**Hand-over note: racing simulator for amusement halls**

The customer equips amusement halls and needs a single-seat racing simulator that moves in six axes and has three screens. Each machine must draw a queue, so it needs lights and a race-car look from behind. Volume is 100 a year.

**Ride**
- One rider up to 135 kg; at least 170 mm of seat adjustment, by hand.
- From mid-position, each axis alone: surge ±190 mm, sway ±160 mm, heave ±110 mm, roll ±12°, pitch ±13°, yaw ±16°.
- Surge near mid-position: 0.5 m/s and 3.5 m/s².

**Place**
- Parked: at most 3.1 m wide, 2.5 m long and 2.2 m high, for roller doors and goods lifts. At most 550 kg.
- Floor of the parked cockpit no more than 750 mm up, for boarding.
- Stands free, with no floor anchors. Staff roll it away for cleaning.
- Indoors, ten hours a day, with little maintenance.

**Must fit**
- The halls' stock screens: 43 inch, 965 x 560 x 55 mm, 6.5 kg, four M6 threads on a 200 mm square.
- 220 V single phase from a 32 A industrial socket; 6 kW at most.

**Safety**
- Rider and attendant can each stop it: a controlled stop, then power off (EN 60204-1, category 1). It must not drop when the mains fails.
- Must bear 1,350 N on the cockpit floor, 1,000 N from a foot on the electrics housing, 400 N on the steering wheel and 250 N on any rear trim.
- No sharp edges where people reach.

**Our works**
We are a sheet-metal and tube works with a small machine shop. Edges are ground by hand at about 8 minutes a metre; only pieces up to 300 mm long fit the tumbler.

The designer's answer:

## Low enough to board, with six axes

The 750 mm boarding height and the 2.2 m door decide the layout. A leg with 350 mm of stroke and its motor in line is 1,135 mm long when drawn in. On joint circles that suit the base, it puts its upper joint 1,085 mm above the ground.

| Choice | Alternative | Why it loses |
|---|---|---|
| Cockpit hung between six legs, floor top at 673 mm | Cockpit on top of the legs | Floor above 1,085 mm; the screens, now at 1,958, would pass 2.2 m |
| | The same, motors folded beside the screws | Saves 220 mm of leg, but the joints still stand at 764 mm |
| | Stacked slides and pivots | Each lower drive carries all the stages above it |
| Screens ride with the cockpit | Screens on the ground | The rider would pitch and shift against the picture; moving them adds 19.5 kg and the weight of their frame |
| Rod ends in clevises | Cross joints | More tilt, but a cross and its bearings at twelve ends |

The base is a triangle, with a pair of legs at each corner. The cradle's three mounts are turned 60° from the corners. Play centres 215 mm above the parked height, where every leg is at a stroke of 171 mm. Rolling and pitching about a low point, 400 mm up when parked, keeps each single movement within the stroke: roll 14° uses 1 to 341 mm, pitch 15° uses 4 to 331 mm. The motion board scales mixed poses down until every leg is within its stroke.

## Keeping the rod ends square

A rod end tilts only 28° across its pin. With the upper pins level along the mount, the parked legs would already tilt 26°. I lean these pins 24°, which brings the legs within 2° of square, both parked and at mid-height. The lower pins are square to the parked legs.

## What a leg must push

Cockpit and rider weigh about 345 kg. At mid-height a leg stands at 56°, so it holds 345 × 9.81 / (6 × 0.826) = 0.68 kN. I estimate 1.85 kN in the worst pose and 3.8 kN when accelerating at full sway.

- **Motor and screw:** 3.18 N m on a 10 mm lead at 90% gives 1.8 kN rated, and 9.54 N m gives 5.4 kN peak. At 3,000 rpm the leg runs at 500 mm/s; 0.5 m/s of surge needs about 280.
- **Brake:** a ball screw runs back under load. 4 N m holds 2π × 4 / 0.010 = 2.5 kN.
- **Guide:** acetal keys in the barrel's grooves stop the piston turning. The 35 mm rod slides in a bush in the front cap.
- **End stops:** a limit switch trips 3 mm past the stroke. Slowing from 500 mm/s in 0.16 s, after a 4 ms delay, takes 42 mm. A polyurethane buffer follows.

## A base that stands free

Six M16 feet stand under the three pedestals, so the downward part of each leg's load goes almost straight into them. The two rearmost feet lie 542 mm behind the centre. With the heaviest rider right back, I estimate that the front feet lift at 6.4 m/s² in mid-position, and earlier when the cockpit is back and pitched. The motion board therefore limits acceleration by pose, so that what overturns stays within two thirds of what restores. Three castors hang 9.5 mm off the floor until the feet are wound up.

The electrics fill a central drum. Two 30 x 20 x 2 ribs stiffen its lid: 500 N each at mid-span over 749 mm gives 94 N m, about 65 MPa. A foot right over one rib doubles that to 130 MPa, beside the welds. Aluminium would soften there to a yield of about 110 MPa, so lid plate and ribs are S235, which yields at 235 MPa and adds about 10 kg.

## Cockpit, wheel and rear trim

Three bent tubes, 60 x 3, run from mount to mount, and ribs under the floor hook round them. The seat has bought slides with 200 mm of travel.

The steering arm comes from the screen frame, above the knees, so the footwell stays free. 400 N at the near edge of the wheel acts 0.82 m from the arm's root: 330 N m, about 40 MPa in the 60 x 60 x 2 arm. Its root is an 80 x 40 x 5 beam.

The rear flanks hang on a 10 mm yoke, bent 24° rearward to clear the rear legs. 250 N at a flank's far corner, 294 mm from the 29 mm wide neck, gives 150 MPa; the sheet yields at about 190.

## Pieces for 100 machines a year

| Pieces | Material | Process and what it asks |
|---|---|---|
| Deck, frame, pedestals, mounts, floor, drum lid with its ribs | S235 | Laser-cut and bent plate, sawn tube; welded, then powder coated |
| Drum, fins, screen trays, column | DC01, 1.2 to 1.5 mm | Laser, rolling, bending; the shoulder is spun |
| Cradle tubes | S235 | Mandrel bending, one 120 mm radius throughout |
| Leg covers, wing, yoke | 5052-H32 | Laser and bend; covers in thirds, to come off round a fitted leg |
| Barrels | 6061-T6 | Extruded: 600 a year share one profile with bore, key grooves, switch slot and screw ports |
| Caps, housings, pistons | 6061-T6 | Milled or turned from bar |
| Rods | C45 | Threaded, ground, hard chromed |
| Clevises | Cast steel | Investment cast, 1,200 a year; only seats, pilots, bosses and holes machined |
| Lit and trim panels | Acrylic | Laser-cut flat; stuck on or screwed |

Bought: servo motors and drives, ball screws, bearings, lined rod ends that need no grease, computer, screens, seat, wheel, pedals and switchgear.

## Stops and moving cables

A stop button, limit switch, drive fault or mains failure opens one stop line. Each healthy drive ramps to rest by itself, then closes its brake. A buffer module holds up the 24 V for this when the mains fails. After a button stop, a safety relay removes power 0.5 s later. One button is on the service panel and one at the rider's right hand.

Leg cables leave through the tail plate, loop over the deck and enter the drum through a fin. One 24 mm conduit feeds the cockpit through a free loop of about 750 mm.

## Building and servicing

Base and electrics come first; legs are built and covered on the bench. The legs wait beside their forks while a hoist lowers the cradle, then each is pinned below and above. Trim, seat, screens and the remaining cables follow. The ball nut is greased through a 6 mm hole at a stroke of 64 mm.

## Check against the brief

| Target | Verdict |
|---|---|
| Rider 135 kg | To be tested. The estimated worst static leg load is 3% over the motor's rating, a third of its peak. The rms load over a ride is still to be worked out; if that passes the rating too, the legs need a larger motor |
| Six ranges | Met, each alone: surge ±215, sway ±185, heave ±125 mm; roll ±14°, pitch ±15°, yaw ±18° |
| 0.5 m/s, 3.5 m/s² | To be tested with ballast; the pose-limiting firmware is still to be written. Right back and pitched, expect only 0.39 m/s and 2.4 m/s² |
| Parked size | Met: 2,733 x 2,200 x 1,958 mm. In play the screens rise at least 340 mm more |
| 550 kg | To be weighed: the pieces add up to about 490 kg, with the steel lid |
| Boarding at 750 mm | Met: 673 mm |
| Seat adjustment | Met: 200 mm |
| Free standing, rolled away | Feet and castors fitted; stability to be tested as above |
| Daily use | To be tested, weld life above all; the ball screws' life and greasing interval are not worked out yet |
| Stock screens | Met: trays drawn for 965 x 560 x 55 mm, with 2 mm free above and below, and four M6 screws on a 200 mm square |
| Lights and race-car look | Met: lit legs, drum top, tail and underside; a wing and four exhaust tips |
| 220 V, 6 kW | Not shown: six motors at full rating give 6 kW at their shafts, and losses, computer (450 W) and screens (210 W) come on top. The draw in play must be worked out and the firmware must cap the drives' total; then it is measured |
| Controlled stop, no drop | To be tested, with the limit switches' 24 V feed |
| Floor, wheel, wing and exhaust loads | To be tested |
| Lid and flank loads | To be tested: the sums above cover the lid's ribs and the yoke's neck, not the joints, the back shell or a foot on the fins and service box. Their 1.5 mm tops have no ribs; whether they need some must be settled before release |
| No sharp edges | Met by edge work: as cut, drum vents, shoulder, pedestals and runners would be square, as would parts of the deck, yoke and pods, so every edge within reach is broken by 0.3 mm. Drum, yoke and pod blanks are sent out to be brushed flat before rolling or bending, as the works lists no machine for it, and the other edges are ground by hand at 8 minutes a metre. Brushing the sheets is not costed, nor is this grinding |

The cockpit's supply and signal hub is missed so far. It is not sold as one unit; it must be built from a box and modules, which the model below lacks. Whether these fit the 120 x 180 x 60 mm drawn, and stay cool shut in, is still to be worked out.

design.py (build123d, millimetres) builds the pieces and their assembly, and ends with product, the parts list, where each made piece names the folder of its shop programs. Its other words: bodies: what moves as one, the first standing still; joins: how the copies of a body hold; joints: a tree, each at 0 in the pose drawn; stops: copies that meet at the end of a range; loops: pins that close a linkage; couples: gears, screws, belts and cables; cables: drawn only; order: each copy with the way it comes from, and how far; show: about six seconds of the product at work; carries: the load of its use; yearly: how many are made in a year; spec: the ratings, loads, sizes and flows of such a product; drives: what moves each axis; tools: tool points with their payload. Part 1 of 5:

FILE: design.py
"""Six-axis, triple-screen racing simulator: a tubular cradle slung between six in-line electric cylinders."""

import math
from collections import defaultdict
from itertools import combinations

from build123d import *


# ---------------------------------------------------------------- platform
# Corners of the base and mounts of the cradle have their own axes: r outward, t across, z up.
CORNERS = (-30, 210, 90)
MOUNTS = (-90, 30, 150)
LOW_R, LOW_T, LOW_Z = 848, 120, 222
UP_R, UP_T = 1020, 126
LEG_LENGTH = 1135  # ball to ball, drawn in
STROKE, SWITCH_PAST = 350, 3  # in work; on to where a limit switch trips at either end
LEG_SPEED, STOP_DELAY, STOP_TIME = 500, 0.004, 0.16  # mm/s; seconds from a trip to the stop ramp, and on to rest
RUN_OUT = round(LEG_SPEED * (STOP_DELAY + STOP_TIME / 2))  # from the trip to the buffer: a whole stop from full speed
OVERTRAVEL = SWITCH_PAST + RUN_OUT
PIVOT_Z, WORKING_HEAVE = 400, 215  # the point of the cockpit's axis that it rolls and pitches about, parked; its lift in play
LEG_ENDS = ((-30, -1, -90), (210, 1, -90), (-30, 1, 30), (210, -1, 150), (90, -1, 30), (90, 1, 150))  # corner, its side, mount


def polar(angle, r, t=0, z=0):
    return Vector(r, t, z).rotate(Axis.Z, angle)


UP_Z = LOW_Z + math.sqrt(LEG_LENGTH**2 - (polar(-60, UP_R, UP_T) - Vector(LOW_R, -LOW_T, 0)).length ** 2)
LEG_WAY = (polar(60, UP_R, -UP_T, UP_Z) - Vector(LOW_R, LOW_T, LOW_Z)).normalized()  # in a corner's axes, on its +t side

# ---------------------------------------------------------------- base
DECK_TOP, DECK_T, DECK_R, DECK_CORNER_R = 122, 3, 883, 160
DECK_UNDER = DECK_TOP - DECK_T
DECK_SIDE = DECK_R * math.sqrt(3)
RIM_H, RIM_T = 39, 3
BEAM, BEAM_WALL = 40, 2
SIDE_BEAM_AT, SIDE_BEAM_LENGTH, CROSS_BEAM_AT = 500, 1120, 520
CORNER_PLATE_T = 10
FOOT_R, FOOT_T, FOOT_THREAD = 877, 119, 16
CASTOR_HOLES = [(x * 40, y * 30) for x in (-1, 1) for y in (-1, 1)]  # EN 12532 top plate, 100 x 85
PEDESTAL_T, PEDESTAL_TOP, PEDESTAL_IN, PEDESTAL_OUT, END_PLATE_T = 8, 230, 800, 925, 3
PEDESTAL_TOE, PEDESTAL_HEEL = 875, 135  # where the slopes' feet end, and half the back's foot: both stay inside the deck's edge
SHEET = 1.5
EDGE_BREAK = 0.3  # x 45 degrees, ground on the cut edges that a hand meets; the blanks of drum, yoke and pods are brushed to as much. Not drawn
DRUM_R, DRUM_TOP, DRUM_GAP = 495, 302, 235
DRUM_GAP_ANGLE = math.degrees(math.asin(DRUM_GAP / DRUM_R))
VENTS, VENT_W = [bay + s * (32.5 + 5.3 * k) for bay in MOUNTS for s in (-1, 1) for k in range(4)], 7
VENT_DASHES = ((252, 22), (226, 8), (204, 20), (180, 8), (160, 14))  # height, length
SHOULDER_R, SHOULDER_TOP, SHOULDER_HOLE_R, SHOULDER_BEND = 425, 411, 395, 4
LOOM_D, LOOM_ANGLE, LOOM_Z, LOOM_LEAN = 24, -53, 372, 45
LOOM_GRIP, LOOM_LEADS = LOOM_D - 0.6, 15  # the bore of what holds the conduit; across the leads in it
GLAND_THREAD, GLAND_HOLE, GLAND_BORE, GLAND_NUT, GLAND_FLANGE_T = 40, 40.5, 34, 46, 5  # EN 60423, M40 x 1.5
ELBOW, ELBOW_R, BOOT_D, BOOT_L = 30, 24, 42, 130
DISC_T, DISC_SCREW_R, DISC_SCREWS, LID_T = 1, 409, 6, 3
LID_RIB_Y, LID_RIB_L, LID_RIB_W, LID_RIB_H = 125, 730, 20, 30
TOP_LIGHT_R, TOP_LIGHT_W, TOP_LIGHT_GAP, LID_WAY_D = 204, 10, 10, 10  # the gap in degrees
FIN_TOP, FIN_KNEE, FIN_END, FIN_END_TOP = 404, 590, 750, 182
FIN_ROOT, FIN_ROOT_T, FIN_END_T = 420, 100, 65
FIN_HOLE = (690, 156, 40)  # r, z, diameter
DRUM_WAY, DRUM_WAY_Z, DECK_WAY, DECK_WAY_D = 70, 182, (0, 380), 24  # cable ways
PANEL_Y, PANEL_W, PANEL_LOW, PANEL_TOP = -510, 500, 131, 336
PANEL_SCREWS = [(x, z) for x in (-241, 0, 241) for z in (PANEL_LOW + 9, PANEL_TOP - 10)]
FAN_X, FAN_Z, FAN_PITCH = 165, 224, 105  # 120 mm fan frame
FAN_HOLES = [(x * FAN_PITCH / 2, y * FAN_PITCH / 2) for x in (-1, 1) for y in (-1, 1)]
STOP_AT, START_AT, USB_AT, CORD_AT, BREAKER_AT = (47, 276), (0, 278), (-48, 278), (-62, 214), (0, 206)
PANEL_EARTH, DECK_EARTH, LID_EARTH, FLOOR_EARTH, FRAME_EARTH = (70, 165), (120, 420), (0, 350), (370, 100), (35, 905)
STOP_HOLE = 22.3  # IEC 60947-5-1, 22 mm
TAP_PILOT, TAP_CLEAR = 2.7, 4  # 3.5 mm tapping screws
RAIL_H, RAIL_SCREW, TRAY_RAIL_SCREW = 7.5, 75, 140  # EN 60715 top hat rail, 35 mm
BRACKET_Y, BRACKET_T = -436, 4
TRAY_R, TRAY_T, TRAY_LIFT = 390, 4, 12
TRAY_TOP = DECK_TOP + TRAY_LIFT + TRAY_T
TRAY_STUDS = [(x, y) for x in (-250, 250) for y in (-235, 255)]
DRIVE_AT = [(75 * (k - 2.5), -120) for k in range(6)]
DRIVE_HOLES, DRIVE_H, DRIVE_PLUGS = [(0, -88), (0, 88)], 150, [(-10, 26 * (k - 2.5)) for k in range(6)]  # mains, motor, encoder, bus, limits, safety
PC_AT, PC_HOLES = (0, 160), [(x, y) for x in (-172, 172) for y in (-80, 80)]
SUPPLY_AT, SUPPLY_HOLES = [(-290, -50), (290, -50)], [(x, y) for x in (-38.5, 38.5) for y in (-58.5, 58.5)]
SUPPLY_EARS, SUPPLY_Z = [(0, -92), (0, 92)], TRAY_TOP + TRAY_T
FILTER_AT, FILTER_HOLES = (-165, -290), [(-42, 0), (42, 0)]
RAIL_AT, EARTH_AT = (42, -290), (120, -355)
RAIL_UNITS = {"Safety relay": ([-107], 45, 100, 115), "Terminal row": ([-54], 56, 60, 48), "Contactor": ([0, 47], 45, 80, 85), "Drive fuses": ([102], 61, 70, 60)}  # places, width, length, height
BUFFER_AT, BUFFER_SIZE, BUFFER_RAIL_SCREW = (-260, 135), (63, 125, 115), 45  # on a rail of its own, along y
PC_SIZE, FILTER_SIZE = (320, 230, 160), (66, 56, 40)
BOARD_AT, BOARD_W, BOARD_L, BOARD_T, BOARD_LIFT = (260, 130), 100, 110, 1.6, 10
BOARD_HOLES = [(x * (BOARD_W / 2 - 5), y * (BOARD_L / 2 - 5)) for x in (-1, 1) for y in (-1, 1)]
BOARD_LEG_PLUGS = [(s * 42, y) for s in (-1, 1) for y in (24, 0, -24)]
BOARD_PLUGS = {"supply": (-22, -47), "stop": (0, -47), "bus": (22, -47), "USB": (0, 47)}

# ---------------------------------------------------------------- leg ends
EYE_D, EYE_W, BALL_D, SHANK, ROD_END_THREAD, ROD_END_DEPTH = 54, 20, 38.1, 84, 22, 37  # ISO 12240-4, series K, size 22
BALL_W, BALL_NECK, PIN_D, BALL_TILT, JAM_NUT = 44, 18, 12, 28, 11  # over the misalignment spacers
CLEVIS_H, CLEVIS_BASE, CLEVIS_L, CLEVIS_W, CHEEK_T, CHEEK_R, CLEVIS_GAP = 46, 12, 84, 76, 11, 19, 44.1
CLEVIS_GRIP = CLEVIS_GAP + 2 * CHEEK_T
PIN_L, PIN_THREAD, PIN_THREAD_L, PIN_NECK, PIN_WASHER_T = 65, 10, 16, 3, 2  # ISO 7379; the shoulder ends inside the far cheek, so that the nut clamps the ball
BOSS_D, BOSS_H, BOSS_RAMP = 26, 1, 70  # the ramp leads the ball in
PILOT_D, PILOT_H = 22, 4  # under the ball: it locates the clevis
CLEVIS_LEAN, CLEVIS_SHIFT = 24, 16  # upper clevis
CLEVIS_HOLES = [(x * 28, y * 30) for x in (-1, 1) for y in (-1, 1)]
STUD_COLLAR_D, STUD_COLLAR, STUD_OUT, STUD_IN, STUD_THREAD, STUD_NUT = 35, 15, 40, 30, 27, 13.5

# ---------------------------------------------------------------- cylinder: stations from the lower ball
TAIL_Z, TAIL_T, TAIL_R = SHANK + JAM_NUT + STUD_COLLAR, 12, 69
MOTOR_Z, MOTOR_L, MOTOR_SQ, MOTOR_PILOT, MOTOR_PCD, MOTOR_SHAFT = 295, 153, 80, 70, 90, 19  # 80 mm servo flange
MOTOR_HOLES = [tuple(polar(a, MOTOR_PCD / 2))[:2] for a in (45, 135, 225, 315)]
PILLARS = [(x * 51, y * 22) for x in (-1, 1) for y in (-1, 1)]
LOWER_RING_T, RING_WAY, RING_WAY_D = 8, (22, -57), 16
PILLAR_D, PILLAR_WALL, PILLAR_L = 14, 2.5, MOTOR_Z - LOWER_RING_T - TAIL_Z - TAIL_T
BELL_L, BELL_W, BELL_H, BELL_BORE, BELL_RECESS = 120, 80, 67, 44, 4
BELL_SCREWS, BELL_SINK, PILLAR_THREAD = [(29, 0), (0, 29), (-29, 0), (0, -29)], 22, 18
COUPLING_Z, COUPLING_L, KEY_HOLE = MOTOR_Z + 11, 50, (13, 21)  # the hole for the clamp screw's key: off the axis, above the motor
DRIVE_END_D, DRIVE_END_L, DRIVE_KEY_AT, JOURNAL_L = 12, 55, 44, 32  # the screw's end, from its shoulder
DRIVE_KEY, DRIVE_KEY_L, DRIVE_KEY_FLOOR, MOTOR_KEY = 4, 16, 3.5, 6  # DIN 6885
BEARING_HOUSING_Z, BEARING_HOUSING_H, SPIGOT = MOTOR_Z + BELL_H, 34, 4
BEARING_Z, BEARING_D, BEARING_BORE, BEARING_W, BEARING_LAND = BEARING_HOUSING_Z + 6, 35, 15, 22, 30  # 7202 pair
LAND_T, SOCKET_WAY = 3, 36  # under the land there is room for the lock nut's socket, 33 across
RETAINER_D, RETAINER_T, RETAINER_BORE, RETAINER_PILOT, RETAINER_GAP = 68, 4, 26, 5, 0.5
RETAINER_SCREWS, RETAINER_SINK = [tuple(polar(a, 25))[:2] for a in (45, 135, 225, 315)], 5
BARREL_Z, BARREL_L, BARREL_SQ, BARREL_BORE, BARREL_CHAMFER = BEARING_HOUSING_Z + BEARING_HOUSING_H, 562, 76, 63, 6
PORTS = [(x * 28.25, y * 28.25) for x in (-1, 1) for y in (-1, 1)]  # ISO 15552, size 63
PORT_CORE, PORT_THREAD, PORT_GRIP = 6.8, 24, 25
KEYWAY_W, KEYWAY_R = 10.3, 34.5
GROOVE_W, GROOVE_DEPTH, GROOVE_MOUTH, GROOVE_LIP = 6.6, 4.4, 5.1, 1.2  # T-slot for cylinder switches
SWITCH_L, SWITCH_H, SWITCH_REACH = 30, 9.4, 18  # it trips, at 3 mT, when the magnet's centre comes this near to its own
SCREW_D, SCREW_LEAD, SCREW_L, SCREW_END, SCREW_Z = 20, 10, 530, 20, BEARING_Z + BEARING_W
NUT_D, NUT_L, NUT_FLANGE_D, NUT_FLANGE_T, NUT_PCD = 36, 55, 58, 10, 47  # DIN 69051
NUT_HOLES = [tuple(polar(a, NUT_PCD / 2))[:2] for a in (0, 45, 135, 180, 225, 315)]
LOWER_BUFFER_Z, LOWER_BUFFER_T, UPPER_BUFFER_T = BARREL_Z + RETAINER_PILOT, 15, 10
NUT_Z = LOWER_BUFFER_Z + LOWER_BUFFER_T + OVERTRAVEL
PISTON_Z, PISTON_L, PISTON_D, PISTON_THREAD, PISTON_THREAD_L = NUT_Z + NUT_FLANGE_T, 72, 62, 33, 25
BAND_AT, BAND_W, BAND_ROOT = (6, 56), 12, 58
KEY_AT, KEY_L, KEY_W, KEY_T, KEY_FLOOR, KEY_PLAY = 37, 30, 9.8, 8, 26, 0.4
GREASE_Z, GREASE_D = 530, 6  # between the lower shroud and the ribs; the nut's nipple stands behind it at a stroke of 64
PISTON_VENT, PISTON_VENT_AT = 4, 47
MAGNET_D, MAGNET_T, MAGNET_FLOOR = 10, 3, 27
ROD_Z, ROD_D, ROD_BORE = PISTON_Z + PISTON_L, 35, 25
ROD_GROUND = ROD_D - 0.08  # f7 once it is chromed
ROD_L, ROD_SPIGOT = LEG_LENGTH - TAIL_Z - ROD_Z, PISTON_THREAD_L - 1
CAP_Z, CAP_H, CAP_SPIGOT, CAP_BORE = BARREL_Z + BARREL_L, 60, 10, 36
CAP_WELL_D, CAP_WELL = 48, 41  # takes the rod's stud and nut in the overtravel
BUSH_D, BUSH_L, WIPER_D, WIPER_T = 39, 20, 45, 7
WIPER_AT = CAP_H - CAP_WELL - WIPER_T
CAP_SCREWS = [(30, 0), (0, 30), (-30, 0), (0, -30)]
STEADY_D, STEADY_BORE, STEADY_L = 24.6, 14.9, 15
LEAD_IN = 0.5
CABLE_NOTCH, CABLE_Y = (52, 62), -52
MOTOR_PLUG_X, MOTOR_PLUG_Z, MAGNET_Z = 14, -112, PISTON_Z + KEY_AT
SWITCHES = (MAGNET_Z - SWITCH_PAST - SWITCH_REACH, MAGNET_Z + STROKE + SWITCH_PAST + SWITCH_REACH)

# ---------------------------------------------------------------- leg shrouds: hexagons of three segments, from the axis to a face
SKIN = 1.2
LOWER_R, MIDDLE_R, UPPER_R = 77, 62, 74
LIT_FACES, PLAIN_FACES = (90, 210, 330), (30, 150, 270)
LOWER_FROM, LOWER_KNEE, LOWER_TO, SEAM, COLLAR_TO, COLLAR_T = 116, 452, 482, 9, 146, 2
COLLAR_FROM, COLLAR_LIP_R = 105, 63
LIGHT_BANDS, LIGHT_BAND_W = (374, 402), 12
STRIP_FROM, STRIP_TO, STRIP_W, STRIP_T = 148, 492, 40, 10
TAB_W, TAB_L, TAB_SCREW = 26, 21, 503
TILE_AT, TILE_L, TILE_T, TILE_SCREWS = (198, 284, 372), 78, 3, (-26, 26)
STRIP_TRIM_SCREWS, STRIP_RING_SCREW = (*[TILE_AT[0] + z for z in TILE_SCREWS], 434), MOTOR_Z - LOWER_RING_T / 2
STRIP_HOLES = [(z, TAP_CLEAR, TAP_PILOT) for z in STRIP_TRIM_SCREWS] + [(STRIP_RING_SCREW, 9, 4.5)]  # station, in the strip, in the shroud; the last screw's head lies under the dark tile
LIGHT_WAY, LENS_LIGHT = (32, 10), (40, 16, 3)
MIDDLE_FROM, MIDDLE_TO, MIDDLE_RING_Z, MIDDLE_RING_T, RING_SET_SCREW = 440, 745, 566, 10, 24
RIB_FROM, RIB_KNEE, RIB_W, RIB_H, RIB_SCREW = 578, 655, 20, UPPER_R - MIDDLE_R - SKIN, 692
UPPER_FROM, UPPER_TO = 680, CAP_Z + CAP_H + SHEET
UPPER_SCREWS = ((723, 6), (999, 10))  # station, off the seam
CAP_VENT_R, CAP_VENT_D = 62, 4
ARMOUR_FROM, ARMOUR_TO, ARMOUR_W, ARMOUR_H = 652, 838, 82, 8
LENS_AT, LENS_L, LENS_W, LENS_T = (848, 1008), 80, 18, 5

# ---------------------------------------------------------------- cradle
TUBE_D, TUBE_WALL, TUBE_BEND = 60, 3, 120
TUBE_T, TUBE_TOP, TUBE_LOW, TUBE_END_R, TUBE_KNEE_R, TUBE_HEEL_R = 163, 1190, 640, 1090, 780, 530
TUBE_PATH = [(TUBE_END_R, TUBE_TOP), (TUBE_KNEE_R, TUBE_TOP), (TUBE_HEEL_R, TUBE_LOW)]
TUBE_PATH = [polar(-60, r, TUBE_T, z) for r, z in TUBE_PATH] + [polar(60, r, -TUBE_T, z) for r, z in TUBE_PATH[::-1]]
PLATE_T, FACE_T, MOUNT_TOP, MOUNT_IN, MOUNT_HALF = 6, 4, 1208, 945, 132
FACE_LOW, FACE_LOW_T = 1074, 68
SADDLE_T, SADDLE_SLOPE, SADDLE_FLAT = 8, 42, 58
MOUNT_SCREWS, MOUNT_WINDOW = [(1035, -86), (1035, 86)], (80, 136)  # the window lightens and vents the welded box
SLOPE_PANEL_W, SLOPE_PANEL_Z, SLOPE_PANEL_T = 340, (738, 1120), 2
FLOOR_Z, FLOOR_T, FLOOR_REAR, FLOOR_NOSE, FLOOR_NOSE_W = TUBE_LOW + TUBE_D / 2, 3, -462, 950, 340
FLOOR_LIP, LIP_HALF = 60, 135
FLOOR_RIB_R, FLOOR_RIB_T, FLOOR_RIB_H, FLOOR_RIB_END = 405, 5, 50, 66
HOOK_FROM, HOOK_TO, HOOK_DROP, HOOK_R = 8, 58, 6, 10  # a rib's end under the tube: from its bend, below the tube, at its root
FLOOR_WAYS = [(0, -200), (0, 560)]  # cable ways
HUB_AT, HUB_SIZE, HUB_HOLES = (255, -75), (120, 180, 60), [(x, y) for x in (-45, 45) for y in (-98, 98)]  # under the floor
HUB_ENTRY = (30, 55)
LOOM_END = (HUB_AT[0] + HUB_ENTRY[0], HUB_AT[1] - HUB_ENTRY[1])
HUB_GLAND_NUT, HUB_ELBOW_R, HUB_GRIP = 8, 36, 30
LOOM_CLAMP_AT, LOOM_CLAMP_TURN, LOOM_BRACKET_L = (289, -415), -14, 105  # outside the cradle's tube, behind the rear leg
CLAMP_L, CLAMP_W, CLAMP_H, CLAMP_SEAT, CLAMP_SCREWS = 50, 30, 36, 24, [(-16.5, 0), (16.5, 0)]  # DIN 3015-1, group 3
LOOM_LOOP = [(262, -748, 535), (228, -738, 765)]  # the corners of its slack, parked
RUNNER_X, RUNNER_W, RUNNER_H = 112, 40, 60
RUNNER_Z = FLOOR_Z + FLOOR_T
RUNNER_TOP = RUNNER_Z + RUNNER_H
SEAT_BOLTS, PEDAL_BOLTS, COLUMN_BOLTS = (-380, -110), (460, 660), (830, 930)  # along the runners
RUNNER_BOLTS = SEAT_BOLTS + PEDAL_BOLTS + COLUMN_BOLTS
SEAT_TRAVEL, SLIDE_FROM, SLIDE_L, SLIDE_PLAY = 200, -430, 440, 0.2  # forward from where it is drawn
SLIDE_HALF, SLIDE_LUG_Y, SLIDE_LUG = [(15, 0), (15, 4), (9, 4), (9, 16), (15, 16), (15, 21)], -70, 10
SEAT_SIDE, SEAT_SIDE_Z, SEAT_THREAD, BELT_Y, BELT_LEAN = 232, 65, 22, -370, 20  # the seat's side fixings
SEAT_STOP_AT, SEAT_STOP_SCREWS, STOP_BRACKET_T = (SEAT_SIDE + 33, -250, 160), (-275, -225), 3  # under the rider's right hand
SEAT_STOP_WAY = (165, -150)
STEER_Y, STEER_Z, STEER_TILT, SHELF_T = 290, 1200, 15, 5
SHELF_AXES = Pos(0, STEER_Y, STEER_Z) * Rot(-STEER_TILT, 0, 0)
WHEEL_SCREWS = [(x, y) for x in (-45, 45) for y in (-130, -60)]
ARM, ARM_FROM, ARM_WAY_D = 60, -155, 24
ARM_BEAM_H, ARM_BEAM_WALL = 80, 5  # the arm's top and bottom land on the beam's corners
PEDAL_X, PEDAL_PIVOT, PEDAL_SWING = (-105, 0, 105), (500, 36), 15

# ---------------------------------------------------------------- screens
SCREEN_W, SCREEN_H, SCREEN_D, VESA = 965, 560, 55, 200  # VESA MIS-F, 200 x 200, M6
SCREEN_Y, SCREEN_Z, SCREEN_LEAN, SCREEN_TURN, SCREEN_GAP = 690, 1392, 7, 28, 1.5
VESA_HOLES = [(x * VESA / 2, SCREEN_H / 2 + z * VESA / 2) for x in (-1, 1) for z in (-1, 1)]
SCREEN_BEAMS, SCREEN_BEAM_Y, SIDE_SCREEN_BEAM = (120, 440), SCREEN_D + SKIN + BEAM / 2, 800
SCREEN_WINDOW_X = 300
SCREEN_MITRE = SCREEN_BEAM_Y * math.tan(math.radians(SCREEN_TURN / 2))
SCREEN_HINGE = SCREEN_W / 2 + SCREEN_GAP
SCREEN_AXES = Pos(0, SCREEN_Y, SCREEN_Z) * Rot(SCREEN_LEAN, 0, 0)
SIDE_AXES = [SCREEN_AXES * Pos(s * SCREEN_HINGE, 0, 0) * Rot(0, 0, -s * SCREEN_TURN) for s in (1, -1)]
COLUMN_FOOT_T, COLUMN_TOP_W, COLUMN_LOW_W, COLUMN_FACE_Y, COLUMN_DEPTH = 10, 930, 470, 8, 45
COLUMN_FOOT_Y, SCREEN_ROOM, SCREEN_BEAM_WALL = (768, 950), 2, 1.5
CLEAT_X, CLEAT_TOP, CLEAT_W, CLEAT_L, CLEAT_HOLE = COLUMN_TOP_W / 2 - 18, -SKIN - SCREEN_ROOM, 16, 18, 11  # behind the screws at the column's top corners
BEZEL_H = 20
UPRIGHT_X, UPRIGHT_Y, UPRIGHT_D = 150, SCREEN_BEAM_Y + BEAM / 2 + 30, 60
POST_D, POST_ALONG = 28, 540
POST_WALL, POST_HOLE_D, POST_PROUD = 4, 28.25, 5  # a post runs through both side screen beams
POST_THROUGH = SCREEN_BEAMS[1] - SCREEN_BEAMS[0] + BEAM + POST_PROUD
POST_PLUG_TIGHT = 0.08  # its ribs as they lie in the bore
POD_IN, POD_OUT, POD_HALF, POD_LOW, POD_HIGH, POD_BASE_OUT = 943, 1055, 100, 50, 92, 1160
POD_SCREWS = [(POD_OUT + 14, -70), (POD_OUT + 14, 70)]
SPEAKER_R, SPEAKER_SCREWS, POD_WAY, POD_BASE_T, POD_WASHER_T = 978, (-82, 82), (0, 20, 10), 5, 3

# ---------------------------------------------------------------- rear trim
SHELL_Y, SHELL_T, TRIM_T = -1012, 4, 3
SHELL_HALF = [(183, 1224), (183, 1491), (92, 1600)]
EXHAUST_X, EXHAUST_Z, EXHAUST_PITCH, EXHAUST_D, EXHAUST_BORE, EXHAUST_L = 101, 1262, 101, 74, 58, 100
EXHAUST_SCREWS, EXHAUST_LIP = (-17, 17), 3.5
WING_HALF, WING_T, WING_BRACKET_X, WING_SCREWS = 226, 2, 100, [(-60, 1352), (60, 1352)]
WING_SECTION = [(-1026, 1387), (-1075, 1378), (-1130, 1340), (-1130, 1321)]
YOKE_T, YOKE_H, YOKE_SCREWS = 10, 68, [(s * 150, EXHAUST_Z + z) for s in (-1, 1) for z in EXHAUST_SCREWS]
YOKE_NECK, FLANK_FLARE = ((200, EXHAUST_Z - YOKE_H / 2), (217, 1252)), 24  # bent rearward here, the flanks clear the rear legs in every pose
FLANK = [(230, 1236), (393, 1171), (419, 1028), (309, 996)]
FLANK_T = 10
TAIL_LIGHTS = [(0, 1566), (-124, 1430), (124, 1430)]
CHIN_Z, CHIN_H = 1312, 16

LOW = (Align.CENTER, Align.CENTER, Align.MIN)
HIGH = (Align.CENTER, Align.CENTER, Align.MAX)
REAR = Plane.XZ  # sketches as seen from behind: x to the right, z up, thickness toward the viewer


# ================================================================ modelling helpers
def sin(degrees):
    return math.sin(math.radians(degrees))


def cos(degrees):
    return math.cos(math.radians(degrees))


def tan(degrees):
    return math.tan(math.radians(degrees))


def spot(origin, z=(0, 0, 1), x=None):
    return Plane(Vector(origin), x_dir=x, z_dir=Vector(z)).location


def both(half):
    """A symmetric outline from its right half."""
    return [*half, *[(-x, y) for x, y in half[::-1] if x]]


def outline(points, plane=Plane.XY, radius=0):
    area = sum(a[0] * b[1] - a[1] * b[0] for a, b in zip(points, [*points[1:], points[0]]))
    with BuildSketch(plane) as sketch:
        Polygon(*(points if area > 0 else points[::-1]), align=None)
        if radius:
            fillet(sketch.vertices(), radius)
    return sketch.sketch


def section(*profile):
    """Half section of a round piece from (diameter, z) pairs."""
    return outline([(d / 2, z) for d, z in profile], Plane.XZ)


def octagon(square, slanted):
    """Corners, anticlockwise from the +x face, for the sizes across the square and the slanted faces."""
    a, b = square / 2, slanted / math.sqrt(2) - square / 2
    return [(a, -b), (a, b), (b, a), (-b, a), (-a, b), (-a, -b), (-b, -a), (b, -a)]


def hexagon(r):
    """Corners of a hexagon whose faces lie at r from its centre."""
    return [tuple(polar(60 * k, r / cos(30)))[:2] for k in range(6)]


def walls(path, low, high):
    return [[(*a, low), (*b, low), (*b, high), (*a, high)] for a, b in zip(path, path[1:])]


def on_face(angle, r, z, across=0):
    """A place on a leg's side: x across, y along the leg, z outward."""
    return spot(polar(angle, r, across, z), polar(angle, 1), polar(angle + 90, 1))


def folded(facets, t, inside, r=None):
    """Sheet of thickness t behind flat facets. Each facet is bent, at inside radius r, from the first earlier one that it meets; other corners stay open."""
    r = r or t
    rings = [[Vector(p) for p in facet] for facet in facets]
    sides = lambda ring: list(zip(ring, ring[1:] + ring[:1]))
    normal = lambda ring: sum((a.cross(b) for a, b in sides(ring)), Vector()).normalized()

    def common(one, other):
        for i, (a, b) in enumerate(sides(one)):
            way = (b - a).normalized()
            for j, (c, d) in enumerate(sides(other)):
                u, v = (c - a).dot(way), (d - a).dot(way)
                if max((c - a).cross(way).length, (d - a).cross(way).length) < 1e-4 and min(max(u, v), (b - a).length) - max(min(u, v), 0) > 1:
                    return i, j, way, v > u

    if normal(rings[0]).dot(Vector(inside) - rings[0][0]) > 0:
        rings[0].reverse()
    parent = {}
    for k in range(1, len(rings)):
        parent[k] = next(j for j in range(k) if common(rings[j], rings[k]))
        if common(rings[parent[k]], rings[k])[3]:
            rings[k].reverse()
    normals, setback, bends = [normal(ring) for ring in rings], [[0] * len(ring) for ring in rings], []
    for j, k in combinations(range(len(rings)), 2):
        if edge := common(rings[j], rings[k]):
            i, m, way, _ = edge
            angle = math.degrees(math.atan2(normals[j].cross(normals[k]).dot(way), normals[j].dot(normals[k])))
            if parent[k] == j:
                setback[j][i] = setback[k][m] = (r + t * (angle > 0)) * tan(abs(angle) / 2)
                bends.append((j, i, k, m, way, angle))
            else:
                setback[j][i] = setback[k][m] = t * tan(max(angle, 0) / 2) + 0.15
    flats = []
    for ring, n, back in zip(rings, normals, setback):
        inward = [n.cross(b - a).normalized() for a, b in sides(ring)]
        flats.append([])
        for i, corner in enumerate(ring):
            p, q, c = inward[i - 1], inward[i], inward[i - 1].dot(inward[i])
            flats[-1].append(corner + (p * (back[i - 1] - c * back[i]) + q * (back[i] - c * back[i - 1])) / (1 - c * c))
    solids = [Solid.extrude(Face(Wire.make_polygon(flat)), -t * n) for flat, n in zip(flats, normals)]
    for j, i, k, m, way, angle in bends:
        (a, b), (d, c), n = sides(flats[j])[i], sides(flats[k])[m], normals[j]
        a, b = a + way * max((c - a).dot(way), 0), b + way * min((d - b).dot(way), 0)
        axis = Axis(a - n * (r + t), way) if angle > 0 else Axis(a + n * r, -way)
        solids.append(Solid.revolve(Face(Wire.make_polygon([a, b, b - n * t, a - n * t])), abs(angle), axis))
    return solids[0].fuse(*solids[1:], tol=1e-4).clean()


def sawn(w, h, wall, start, end, mitres=(0, 0)):
    """Box tube along z, w along x, with its ends mitred across w; round tube if h is None."""
    with BuildPart() as tube:
        with BuildSketch(Plane.XY.offset(start - w)):
            if h is None:
                Circle(w / 2)
                Circle(w / 2 - wall, mode=Mode.SUBTRACT)
            else:
                RectangleRounded(w, h, 2 * wall)
                RectangleRounded(w - 2 * wall, h - 2 * wall, wall, mode=Mode.SUBTRACT)
        extrude(amount=end - start + 2 * w)
        split(bisect_by=Plane((0, 0, start), z_dir=(-tan(mitres[0]), 0, 1)), keep=Keep.TOP)
        split(bisect_by=Plane((0, 0, end), z_dir=(-tan(mitres[1]), 0, 1)), keep=Keep.BOTTOM)
    return tube.part


def flat_plate(points, t, radius=0, holes=(), plane=Plane.XY):
    """A plate from its outline; holes are (x, y, diameter)."""
    with BuildPart() as plate:
        extrude(outline(points, plane, radius), amount=t, dir=plane.z_dir)
        for x, y, d in holes:
            with Locations(plane.location * Pos(x, y, t)):
                Hole(d / 2, t)
    return plate.part


def ring(outer, inner, height):
    with BuildPart() as part:
        revolve(section((inner, 0), (outer, 0), (outer, height), (inner, height)), Axis.Z)
    return part.part


def bore(d, mouth, floor):
    """Half section of a bore with its lead-in chamfer."""
    return section((0, mouth), (d + 2 * LEAD_IN, mouth), (d, mouth + math.copysign(LEAD_IN, floor - mouth)), (d, floor), (0, floor))


def spigot(d, length):
    return section((0, 0), (0, -length), (d - 2 * LEAD_IN, -length), (d, LEAD_IN - length), (d, 0))


def moved(points, by):
    return [(x + by[0], y + by[1]) for x, y in points]


# ================================================================ base
def make_deck():
    with BuildPart() as deck:
        with BuildSketch():
            RegularPolygon(DECK_R, 3, rotation=90)
            offset(amount=DECK_CORNER_R)
            with Locations(*[polar(a, FOOT_R, s * FOOT_T) for a in CORNERS for s in (-1, 1)]):
                Circle(10, mode=Mode.SUBTRACT)
            with Locations(*TRAY_STUDS, DECK_EARTH):
                Circle(3, mode=Mode.SUBTRACT)  # for clinch studs
            with Locations(DECK_WAY):
                Circle(DECK_WAY_D / 2, mode=Mode.SUBTRACT)  # leads of the floor lights
        extrude(amount=DECK_T)
    return deck.part


def make_rim():
    """One side and one corner of the deck's edge; the corner's centre is the origin."""
    with BuildPart() as rim:
        with BuildSketch():
            Circle(DECK_CORNER_R)
            Circle(DECK_CORNER_R - RIM_T, mode=Mode.SUBTRACT)
            Polygon((0, 0), (0, -400), (400, -400), tuple(polar(29.9, 500))[:2], align=None, mode=Mode.INTERSECT)
            with Locations((0, -DECK_CORNER_R)):
                Rectangle(DECK_SIDE, RIM_T, align=(Align.MAX, Align.MIN))
        extrude(amount=RIM_H)
    return rim.part


def make_side_beam():
    return sawn(BEAM, BEAM, BEAM_WALL, -SIDE_BEAM_LENGTH / 2, SIDE_BEAM_LENGTH / 2)


CROSS_BEAM_HALF = (2 * (SIDE_BEAM_AT - BEAM / 2) - CROSS_BEAM_AT) * tan(30)


def make_cross_beam():
    return sawn(BEAM, BEAM, BEAM_WALL, -CROSS_BEAM_HALF, CROSS_BEAM_HALF, (30, -30))


def make_corner_plate():
    ends = [polar(60, SIDE_BEAM_AT + side, -SIDE_BEAM_LENGTH / 2) for side in (BEAM / 2 + 5, -BEAM / 2 - 5)]
    half = [(985, 75), (878, 180), *[(p.X, p.Y) for p in ends]]
    holes = [(FOOT_R, s * FOOT_T, FOOT_THREAD) for s in (-1, 1)] + [(DECK_R + x, y, 8) for x, y in CASTOR_HOLES]
    return flat_plate([(r, t) for t, r in both([(t, r) for r, t in half])], CORNER_PLATE_T, holes=holes)


def pedestal_t(r, z):
    """Half width of the pedestal: its slopes are square to the legs."""
    seat = Vector(LOW_R, LOW_T, LOW_Z) - LEG_WAY * CLEVIS_H
    return seat.Y - (LEG_WAY.X * (r - seat.X) + LEG_WAY.Z * (z - seat.Z)) / LEG_WAY.Y


def lower_seat(side):
    """The lower clevis's place in a corner's axes: its pin is level."""
    way = Vector(LEG_WAY.X, side * LEG_WAY.Y, LEG_WAY.Z)
    return spot(Vector(LOW_R, side * LOW_T, LOW_Z) - way * CLEVIS_H, way, way.cross(Vector(0, 0, 1)).cross(way))


def bent_pedestal():
    foot = DECK_TOP - 1
    edge = lambda r, z, s: (r, s * pedestal_t(r, z), z)
    top = [edge(r, PEDESTAL_TOP, s) for r, s in ((PEDESTAL_IN, -1), (PEDESTAL_OUT, -1), (PEDESTAL_OUT, 1), (PEDESTAL_IN, 1))]
    slopes = [[edge(PEDESTAL_IN, PEDESTAL_TOP, s), edge(PEDESTAL_OUT, PEDESTAL_TOP, s), edge(PEDESTAL_TOE, foot, s), edge(PEDESTAL_IN, foot, s)] for s in (-1, 1)]
    with BuildPart() as pedestal:
        add(folded([top, *slopes], PEDESTAL_T, (LOW_R, 0, 0), 10))
        with Locations(*[lower_seat(s) * Pos(*p) for s in (-1, 1) for p in CLEVIS_HOLES]):
            Hole(4, PEDESTAL_T)  # tapped M8
        with Locations(lower_seat(-1), lower_seat(1)):
            Hole(PILOT_D / 2, PEDESTAL_T)  # H7
    return pedestal.part


def make_pedestal():
    """Its feet are milled flat, which sets the height of the lower balls."""
    with BuildPart() as pedestal:
        add(bent_pedestal())
        split(bisect_by=Plane.XY.offset(DECK_TOP))
    return pedestal.part


def pedestal_inside(r, z):
    return pedestal_t(r, z) - PEDESTAL_T / LEG_WAY.Y, z


def pedestal_roof(r):
    """The upper corner of an end plate, clear of the pedestal's bend."""
    t, z = pedestal_inside(r, PEDESTAL_TOP - PEDESTAL_T)
    return [pedestal_inside(r, z - 3), (t - 5, z)]


def make_pedestal_back():
    """Its two ears close the corners beside the slopes' feet."""
    r, toe_r, toe_z = PEDESTAL_OUT, PEDESTAL_TOE + 3, DECK_TOP + 2
    back = [Vector(r, *p) for p in both([(PEDESTAL_HEEL, DECK_TOP), *pedestal_roof(r - END_PLATE_T)])]
    heel, knee = back[:2]
    ear = [heel + (knee - heel) * ((toe_z - heel.Z) / (knee.Z - heel.Z)), knee, Vector(toe_r, *pedestal_inside(toe_r, toe_z))]
    with BuildPart() as plate:
        add(folded([back, *[[(p.X, s * p.Y, p.Z) for p in ear] for s in (-1, 1)]], END_PLATE_T, (LOW_R, 0, DECK_TOP)))
    return plate.part


def make_pedestal_front():
    r = PEDESTAL_IN + 2
    return flat_plate(both([pedestal_inside(r, DECK_TOP), *pedestal_roof(r)]), END_PLATE_T, plane=Plane.YZ)


def make_drum():
    with BuildPart() as drum:
        with BuildSketch():
            Circle(DRUM_R)
            Circle(DRUM_R - SHEET, mode=Mode.SUBTRACT)
            Polygon((0, 0), *[tuple(polar(-90 + s * DRUM_GAP_ANGLE, 2 * DRUM_R))[:2] for s in (-1, 1)], align=None, mode=Mode.SUBTRACT)
        extrude(amount=DRUM_TOP - DECK_TOP)
        for z, length in VENT_DASHES:
            with Locations(*[on_face(a, DRUM_R, z - DECK_TOP) for a in VENTS]):
                Box(VENT_W, length, 8, mode=Mode.SUBTRACT)
        with Locations(*[on_face(a, DRUM_R, DRUM_WAY_Z - DECK_TOP) for a in CORNERS]):
            Box(DRUM_WAY, DRUM_WAY, 12, mode=Mode.SUBTRACT)
    return drum.part


SHOULDER_SLOPE = math.degrees(math.atan2(SHOULDER_TOP - DRUM_TOP, DRUM_R - SHOULDER_R))
SHOULDER_INSIDE = [(SHOULDER_HOLE_R, SHEET), (SHOULDER_R - SHEET * tan(SHOULDER_SLOPE / 2), SHEET), (DRUM_R - SHEET * sin(SHOULDER_SLOPE), SHOULDER_TOP - DRUM_TOP)]


CONE_SLOPE = math.degrees(math.atan2(SHOULDER_TOP - DRUM_TOP - SHEET * cos(SHOULDER_SLOPE), DRUM_R - SHOULDER_R))


def cone_r(z):
    return SHOULDER_R + (SHOULDER_TOP - z) / tan(CONE_SLOPE)


SHOULDER_AXES = spot((0, 0, SHOULDER_TOP), (0, 0, -1), (1, 0, 0))
LOOM_OUT, LOOM_WAY = polar(LOOM_ANGLE, sin(CONE_SLOPE), 0, cos(CONE_SLOPE)), Vector(0, -sin(LOOM_LEAN), cos(LOOM_LEAN))
LOOM_SEAT = spot(polar(LOOM_ANGLE, cone_r(LOOM_Z), 0, LOOM_Z), LOOM_OUT, LOOM_OUT.cross(LOOM_WAY).cross(LOOM_OUT))  # square to the cone; the elbow turns toward x


def make_shoulder():
    """Spun cone, built from its top face as it lies on the mandrel."""
    rim_r, rim_z = SHOULDER_INSIDE[-1]
    outside = [(rim_r + SHEET * sin(SHOULDER_SLOPE), rim_z - SHEET * cos(SHOULDER_SLOPE)), (SHOULDER_R, 0), (SHOULDER_HOLE_R, 0)]
    with BuildPart() as shoulder:
        with BuildSketch(Plane.XZ) as wall:
            Polygon(*outside[::-1], *SHOULDER_INSIDE[::-1], align=None)
            for corner, r in ((SHOULDER_INSIDE[1], SHOULDER_BEND), (outside[1], SHOULDER_BEND + SHEET)):
                fillet(wall.vertices().sort_by_distance(corner)[0], r)
        revolve(axis=Axis.Z)
        with PolarLocations(DISC_SCREW_R, DISC_SCREWS):
            Cylinder(TAP_PILOT / 2, 6, mode=Mode.SUBTRACT)
        with Locations(SHOULDER_AXES.inverse() * LOOM_SEAT):
            Hole(GLAND_HOLE / 2, 2 * SHEET)
    return shoulder.part


def fin_t(r):
    return FIN_ROOT_T + (FIN_END_T - FIN_ROOT_T) * (r - FIN_ROOT) / (FIN_END - FIN_ROOT)


FIN_TAPER = math.degrees(math.atan2(FIN_ROOT_T - FIN_END_T, FIN_END - FIN_ROOT))
FIN_EDGE = [(FIN_KNEE, FIN_TOP), (FIN_END, FIN_END_TOP), (FIN_END, DECK_TOP)]


def make_fin_back():
    root = [(FIN_ROOT + 2, -fin_t(FIN_ROOT + 2), FIN_TOP), (433, -35, FIN_TOP), (433, 35, FIN_TOP), (FIN_ROOT + 2, fin_t(FIN_ROOT + 2), FIN_TOP)]
    across = [[(r, s * fin_t(r), z) for s in (1, -1)] for r, z in FIN_EDGE]
    with BuildPart() as back:
        add(folded([root + across[0], *[a + b[::-1] for a, b in zip(across, across[1:])]], SHEET, (FIN_KNEE, 0, 0)))
    return back.part


def make_fin_side():
    along = lambda r: (r - FIN_ROOT) / cos(FIN_TAPER)
    edge = [(488, DECK_TOP), (488, DRUM_TOP), (FIN_ROOT + 2, FIN_TOP), *FIN_EDGE]
    return flat_plate([(along(r), z) for r, z in edge], SHEET, holes=[(along(FIN_HOLE[0]), *FIN_HOLE[1:])])


def make_service_box():
    y, x = PANEL_Y + SHEET, PANEL_W / 2
    back = lambda r, at: -math.sqrt(r**2 - at**2) - 1
    top_r = cone_r(PANEL_TOP - SHEET)
    front = [(-x, y, DECK_TOP), (x, y, DECK_TOP), (x, y, PANEL_TOP), (-x, y, PANEL_TOP)]
    top = [(-x, y, PANEL_TOP), (x, y, PANEL_TOP), (x, back(top_r, x - 2), PANEL_TOP), (-x, back(top_r, x - 2), PANEL_TOP)]
    sides = [[(s * x, y, DECK_TOP), (s * x, back(DRUM_R, x - SHEET), DECK_TOP), (s * x, back(DRUM_R, x - SHEET), DRUM_TOP + 1), (s * x, back(top_r, x - 2), PANEL_TOP), (s * x, y, PANEL_TOP)] for s in (-1, 1)]
    with BuildPart() as box:
        add(folded([front, top, *sides], SHEET, (0, 0, DRUM_TOP)))
        with Locations((0, 0, PANEL_TOP - SHEET)):
            Cylinder(top_r + 0.5, SHEET, align=LOW, mode=Mode.SUBTRACT)
        with BuildSketch(REAR.offset(-y)):
            with Locations((0, (PANEL_LOW + PANEL_TOP) / 2)):
                RectangleRounded(PANEL_W - 36, PANEL_TOP - PANEL_LOW - 38, 5)
            with Locations(*PANEL_SCREWS):
                Circle(TAP_PILOT / 2)
        extrude(amount=-SHEET, mode=Mode.SUBTRACT)
    return box.part


def grille():
    with BuildSketch() as slots:
        for r in range(58, 10, -8):
            Circle(r + 2.2)
            Circle(r - 2.2, mode=Mode.SUBTRACT)
        Rectangle(130, 5, mode=Mode.SUBTRACT)
        Rectangle(5, 130, mode=Mode.SUBTRACT)
        with PolarLocations(42, 4, 45):
            Rectangle(40, 3, mode=Mode.SUBTRACT)
    return slots.sketch


def make_service_panel():
    slots = grille()
    with BuildPart() as panel:
        with BuildSketch():
            with Locations((0, (PANEL_LOW + PANEL_TOP) / 2)):
                RectangleRounded(PANEL_W, PANEL_TOP - PANEL_LOW, 3)
            with Locations((-FAN_X, FAN_Z), (FAN_X, FAN_Z)):
                add(slots, mode=Mode.SUBTRACT)
                with Locations(*FAN_HOLES):
                    Circle(3, mode=Mode.SUBTRACT)
            for at, d in ((STOP_AT, STOP_HOLE), (START_AT, 19.2), (CORD_AT, 20.2), (PANEL_EARTH, 6), *[(p, TAP_CLEAR) for p in PANEL_SCREWS]):
                with Locations(at):
                    Circle(d / 2, mode=Mode.SUBTRACT)
            with Locations(USB_AT):
                Rectangle(8, 16, mode=Mode.SUBTRACT)
                with Locations((0, -14), (0, 14)):
                    Circle(1.7, mode=Mode.SUBTRACT)
            with Locations(BREAKER_AT):
                Rectangle(64, 46, mode=Mode.SUBTRACT)
        extrude(amount=SHEET)
    return panel.part


def lid_layer():
    with BuildSketch() as layer:
        Circle(SHOULDER_R)
        with PolarLocations(DISC_SCREW_R, DISC_SCREWS):
            Circle(TAP_CLEAR / 2, mode=Mode.SUBTRACT)
    return layer.sketch


def top_light_track(width, start):
    with BuildSketch() as track:
        SlotArc(Edge.make_circle(TOP_LIGHT_R, start_angle=start, end_angle=360 - TOP_LIGHT_GAP), width)
    return track.sketch


def make_lid_plate():
    """It shuts the electrics in metal and bears a foot; the lit layers lie on it."""
    with BuildPart() as plate:
        with BuildSketch():
            add(lid_layer())
            with Locations(LID_EARTH):
                Circle(3, mode=Mode.SUBTRACT)  # for the earth stud
            with Locations((TOP_LIGHT_R, 0)):
                Circle(LID_WAY_D / 2, mode=Mode.SUBTRACT)  # the light's lead
        extrude(amount=LID_T)
    return plate.part


def make_lid_rib():
    return sawn(LID_RIB_H, LID_RIB_W, BEAM_WALL, -LID_RIB_L / 2, LID_RIB_L / 2)


def make_top_disc():
    with BuildPart() as disc:
        with BuildSketch():
            add(lid_layer())
            Circle(183, mode=Mode.SUBTRACT)
            Circle(163)
            with PolarLocations(173, 3, 30):
                Rectangle(26, 6)
            Circle(70, mode=Mode.SUBTRACT)
            with PolarLocations(232, 36):
                Rectangle(26, 8, mode=Mode.SUBTRACT)
            with PolarLocations(274, 36, 5):
                Rectangle(12, 8, mode=Mode.SUBTRACT)
        extrude(amount=DISC_T)
    return disc.part


def make_diffuser():
    with BuildPart() as diffuser:
        with BuildSketch():
            add(lid_layer())
            add(top_light_track(TOP_LIGHT_W + 6, 0), mode=Mode.SUBTRACT)  # the light shines into its edges
        extrude(amount=TRIM_T)
    return diffuser.part


def make_breaker_bracket():
    y, top = BRACKET_Y, BREAKER_AT[1] + 25
    with BuildPart() as bracket:
        add(folded([[(-95, y, DECK_TOP), (95, y, DECK_TOP), (95, y, top), (-95, y, top)], [(-95, y, DECK_TOP), (95, y, DECK_TOP), (95, y + 36, DECK_TOP), (-95, y + 36, DECK_TOP)]], BRACKET_T, (0, 0, top)))
        with Locations(*[spot((x, y, BREAKER_AT[1]), (0, -1, 0)) for x in (-RAIL_SCREW, RAIL_SCREW)]):
            Hole(2, BRACKET_T)  # tapped M4
    return bracket.part


TRAY_M4 = [*[p for at in DRIVE_AT for p in moved(DRIVE_HOLES, at)], *moved(PC_HOLES, PC_AT), *moved(FILTER_HOLES, FILTER_AT)]
RAIL_M4 = moved([(-TRAY_RAIL_SCREW, 0), (TRAY_RAIL_SCREW, 0)], RAIL_AT) + moved([(0, -BUFFER_RAIL_SCREW), (0, BUFFER_RAIL_SCREW)], BUFFER_AT)
SUPPLY_M4, SUPPLY_M3 = [[p for at in SUPPLY_AT for p in moved(holes, at)] for holes in (SUPPLY_EARS, SUPPLY_HOLES)]

def make_tray():
    with BuildPart() as tray:
        with BuildSketch():
            Circle(TRAY_R)
            with Locations((0, TRAY_R)):
                Circle(45, mode=Mode.SUBTRACT)
            for places, d in ((TRAY_STUDS, 7), (TRAY_M4 + RAIL_M4 + SUPPLY_M4, 4), ([EARTH_AT], 6), (moved(BOARD_HOLES, BOARD_AT), 3), (SUPPLY_M3, 8)):
                with Locations(*places):
                    Circle(d / 2, mode=Mode.SUBTRACT)
        extrude(amount=TRAY_T)
    return tray.part


def make_supply_plate():
    """A supply is screwed to it from below, and comes off the tray with it from above."""
    return flat_plate(both([(48, -100), (48, 100)]), TRAY_T, 5, [*[(*p, 3.4) for p in SUPPLY_HOLES], *[(*p, 4.5) for p in SUPPLY_EARS]])


def make_motion_board():
    with BuildPart() as board:
        with BuildSketch():
            Rectangle(BOARD_W, BOARD_L)
            with Locations(*BOARD_HOLES):
                Circle(1.6, mode=Mode.SUBTRACT)
        extrude(amount=BOARD_T)
    return board.part


# ================================================================ leg ends
def clevis_pin(lean, shift):
    """The ball's centre in a clevis, with y along the pin."""
    return Pos(0, shift, CLEVIS_H) * Rot(-lean, 0, 0)


def clevis_blank(lean, shift, stock=0):
    """With stock, as cast: the seat, its pilot and the two bosses are milled."""
    across = lambda y: Plane(clevis_pin(lean, shift) * Pos(0, y, 0) * Rot(90, 0, 0))
    with BuildPart() as clevis:
        for s in (1, -1):
            with BuildSketch(across(s * (CLEVIS_GAP / 2 + CHEEK_T))):
                Circle(CHEEK_R)
                Rectangle(2 * CHEEK_R, 2 * CLEVIS_H, align=(Align.CENTER, Align.MAX))
            extrude(amount=s * (CHEEK_T - BOSS_H))
            with Locations(clevis_pin(lean, shift) * Pos(0, s * (CLEVIS_GAP / 2 + BOSS_H), 0) * Rot(s * 90, 0, 0)):
                Cone(BOSS_D / 2 + BOSS_H * tan(BOSS_RAMP), BOSS_D / 2 - stock * tan(BOSS_RAMP), BOSS_H + stock, align=LOW)
        split(bisect_by=Plane.XY.offset(CLEVIS_BASE - 1))
        with BuildSketch(Plane.XY.offset(-stock)):
            RectangleRounded(CLEVIS_W, CLEVIS_L, 8)
        extrude(amount=CLEVIS_BASE + stock)
        top = clevis.faces().filter_by(Plane.XY).filter_by_position(Axis.Z, CLEVIS_BASE - 0.1, CLEVIS_BASE + 0.1)[0]
        fillet([edge for wire in top.inner_wires() for edge in wire.edges()], 1)
        with Locations((0, shift, 0)):
            Cylinder(PILOT_D / 2 - 0.02 + stock, PILOT_H + stock, align=HIGH)
        if stock:
            fillet(clevis.faces().filter_by(Plane.XY).sort_by(Axis.Z)[1].inner_wires()[0].edges(), 1)
    return clevis.part


def drilled_clevis(lean, shift):
    with BuildPart() as clevis:
        add(clevis_blank(lean, shift))
        chamfer(clevis.edges().group_by(Axis.Z)[0], LEAD_IN)
        with Locations(*[(*p, CLEVIS_BASE) for p in CLEVIS_HOLES]):
            Hole(4.5, CLEVIS_BASE)
        with Locations(*[clevis_pin(lean, shift) * Rot(s * 90, 0, 0) * Pos(0, 0, CLEVIS_GRIP / 2) for s in (-1, 1)]):
            CounterSinkHole(PIN_D / 2, PIN_D / 2 + LEAD_IN, CHEEK_T + 1, 90)  # H7
    return clevis.part


def make_lower_clevis():
    return drilled_clevis(0, 0)


def make_upper_clevis():
    return drilled_clevis(CLEVIS_LEAN, CLEVIS_SHIFT)


def make_end_stud():
    """z = 0 is the collar's face toward the rod or the tail plate."""
    a, b, top = STUD_THREAD, ROD_END_THREAD, STUD_COLLAR
    with BuildPart() as stud:
        revolve(section((0, -STUD_IN), (a - 2, -STUD_IN), (a, 1 - STUD_IN), (a, -3), (a - 2.4, -3), (a - 2.4, 0), (STUD_COLLAR_D, 0), (STUD_COLLAR_D, top),
                        (b - 2.4, top), (b - 2.4, top + 3), (b, top + 3), (b, top + STUD_OUT - 1), (b - 2, top + STUD_OUT), (0, top + STUD_OUT)), Axis.Z)
        with Locations(spot((0, 0, top / 2), (1, 0, 0))):
            Hole(3)  # for a tommy bar
    return stud.part


# ================================================================ cylinder
def make_tail_plate():
    with BuildPart() as plate:
        extrude(outline(hexagon(TAIL_R)), amount=TAIL_T)
        Hole(STUD_THREAD / 2)  # tapped M27 x 1.5
        with Locations(*PILLARS):
            Hole(4.5)
        with BuildSketch():
            with Locations((0, -TAIL_R)):
                RectangleRounded(*CABLE_NOTCH, 10)
        extrude(amount=TAIL_T, mode=Mode.SUBTRACT)
    return plate.part


def make_pillar():
    return sawn(PILLAR_D, None, PILLAR_WALL, 0, PILLAR_L)


def make_lower_ring():
    with BuildPart() as plate:
        with BuildSketch():
            Polygon(*hexagon(LOWER_R - SKIN), align=None)
            fillet(vertices(), 3)
            RectangleRounded(MOTOR_SQ + 2, MOTOR_SQ + 2, 3, mode=Mode.SUBTRACT)
            with Locations(*PILLARS):
                Circle(4.5, mode=Mode.SUBTRACT)
            with Locations(*[(x * RING_WAY[0], y * RING_WAY[1]) for x in (-1, 1) for y in (-1, 1)]):
                Circle(RING_WAY_D / 2, mode=Mode.SUBTRACT)  # cable and air ways
        extrude(amount=LOWER_RING_T)
        with Locations(*[on_face(a, LOWER_R - SKIN, LOWER_RING_T / 2) for a in LIT_FACES]):
            Hole(2, 13)  # tapped M4
    return plate.part


def make_coupling_housing():
    with BuildPart() as housing:
        Box(BELL_L, BELL_W, BELL_H, align=LOW)
        revolve(bore(BELL_BORE, BELL_H, 0), Axis.Z, mode=Mode.SUBTRACT)
        revolve(bore(MOTOR_PILOT, 0, BELL_RECESS), Axis.Z, mode=Mode.SUBTRACT)
        with Locations(*[spot((*p, 0), (0, 0, -1)) for p in BELL_SCREWS]):
            CounterBoreHole(2.75, 4.75, BELL_SINK)
        with Locations(*MOTOR_HOLES):
            Cylinder(3, 15, align=LOW, mode=Mode.SUBTRACT)  # tapped M6
        with Locations(*PILLARS):
            Cylinder(4, PILLAR_THREAD, align=LOW, mode=Mode.SUBTRACT)  # tapped M8
        with Locations(spot((KEY_HOLE[0], BELL_W / 2, KEY_HOLE[1]), (0, 1, 0))):
            Hole(4, BELL_W / 2 - 10)
    return housing.part


BARREL_OUTLINE = octagon(BARREL_SQ, (BARREL_SQ - BARREL_CHAMFER) * math.sqrt(2))


def make_bearing_housing():
    with BuildPart() as housing:
        extrude(outline(BARREL_OUTLINE), amount=BEARING_HOUSING_H)
        revolve(spigot(BELL_BORE - 0.04, SPIGOT), Axis.Z)
        Hole(BEARING_LAND / 2)
        revolve(bore(SOCKET_WAY, -SPIGOT, BEARING_Z - LAND_T - BEARING_HOUSING_Z), Axis.Z, mode=Mode.SUBTRACT)
        revolve(bore(RETAINER_D, BEARING_HOUSING_H, BEARING_HOUSING_H - RETAINER_T), Axis.Z, mode=Mode.SUBTRACT)
        revolve(bore(BEARING_D, BEARING_HOUSING_H - RETAINER_T, BEARING_Z - BEARING_HOUSING_Z), Axis.Z, mode=Mode.SUBTRACT)  # H6
        with Locations(*[spot((*p, 0), (0, 0, -1)) for p in PORTS]):
            CounterBoreHole(4.5, 7, BEARING_HOUSING_H - PORT_GRIP)
        with Locations(*BELL_SCREWS):
            Cylinder(2.5, 13, align=LOW, mode=Mode.SUBTRACT)  # tapped M5
        with Locations(*[(*p, BEARING_HOUSING_H - RETAINER_T) for p in RETAINER_SCREWS]):
            Hole(2, 10)  # tapped M4
    return housing.part


RETAINER_NOSE, RETAINER_UP = BARREL_Z - RETAINER_T + RETAINER_GAP - SCREW_Z, BARREL_Z - RETAINER_GAP - SCREW_Z
RETAINER_STEPS = BEARING_D - 0.1, RETAINER_D - 0.06, BARREL_BORE - 0.3
RETAINER_H = BARREL_Z + RETAINER_PILOT - SCREW_Z


def make_bearing_retainer():
    """Its flange stands clear on both sides, so that its screws always draw the nose onto the outer rings. It centres the barrel."""
    (nose, flange, pilot), up = RETAINER_STEPS, RETAINER_UP
    with BuildPart() as retainer:
        revolve(section((RETAINER_BORE + 3, 0), (nose - 1, 0), (nose, 0.5), (nose, RETAINER_NOSE), (flange, RETAINER_NOSE), (flange, up), (pilot, up), (pilot, RETAINER_H - 1),
                        (pilot - 2, RETAINER_H), (RETAINER_BORE, RETAINER_H), (RETAINER_BORE, 1.5)), Axis.Z)
        with Locations(*[(*p, RETAINER_H) for p in RETAINER_SCREWS]):
            CounterBoreHole(2.25, 4, RETAINER_SINK)
    return retainer.part


def barrel_section(inside=BARREL_BORE):
    with BuildSketch() as sketch:
        Polygon(*BARREL_OUTLINE, align=None)
        Circle(inside / 2, mode=Mode.SUBTRACT)
        Rectangle(2 * KEYWAY_R, KEYWAY_W, mode=Mode.SUBTRACT)
        with Locations((0, GROOVE_DEPTH - BARREL_SQ / 2)):
            Rectangle(GROOVE_W, GROOVE_DEPTH - GROOVE_LIP, align=(Align.CENTER, Align.MAX), mode=Mode.SUBTRACT)
            Rectangle(GROOVE_MOUTH, GROOVE_DEPTH, align=(Align.CENTER, Align.MAX), mode=Mode.SUBTRACT)
        with Locations(*PORTS):
            Circle(PORT_CORE / 2, mode=Mode.SUBTRACT)
    return sketch.sketch


def make_barrel():
    with BuildPart() as barrel:
        extrude(barrel_section(), amount=BARREL_L)
        with Locations(*[(*p, z) for p in PORTS for z in (0, BARREL_L)]):
            Hole(4, PORT_THREAD)  # tapped M8
        with Locations(on_face(90, BARREL_SQ / 2, GREASE_Z - BARREL_Z)):
            Hole(GREASE_D / 2, 10)  # breather; the nut is greased through it
    return barrel.part


def make_piston():
    grooves = [p for z in BAND_AT for p in ((PISTON_D, z), (BAND_ROOT, z), (BAND_ROOT, z + BAND_W), (PISTON_D, z + BAND_W))]
    step = PISTON_L - PISTON_THREAD_L
    with BuildPart() as piston:
        revolve(section((NUT_D + 1, 0), (PISTON_D - 2, 0), (PISTON_D, 1), *grooves, (PISTON_D, PISTON_L - 1), (PISTON_D - 2, PISTON_L),
                        (PISTON_THREAD, PISTON_L), (PISTON_THREAD, step), (NUT_D, step), (NUT_D, 0.5)), Axis.Z)
        with Locations(*NUT_HOLES):
            Cylinder(3, 14, align=LOW, mode=Mode.SUBTRACT)  # tapped M6
        for angle in (0, 180):
            with BuildSketch(Plane(on_face(angle, KEY_FLOOR, KEY_AT))):
                SlotOverall(KEY_L + KEY_PLAY, KEY_W + KEY_PLAY, rotation=90)
            extrude(amount=KEY_T, mode=Mode.SUBTRACT)
        with Locations(on_face(-90, MAGNET_FLOOR, KEY_AT)):
            Cylinder(MAGNET_D / 2 + 0.05, KEY_T, align=LOW, mode=Mode.SUBTRACT)
        with Locations(on_face(90, PISTON_D / 2, PISTON_VENT_AT)):
            Hole(PISTON_VENT / 2, PISTON_D / 4)  # lets the hollow rod breathe
    return piston.part


def make_guide_key():
    with BuildPart() as key:
        with BuildSketch():
            SlotOverall(KEY_L, KEY_W, rotation=90)
        extrude(amount=KEY_T)
    return key.part
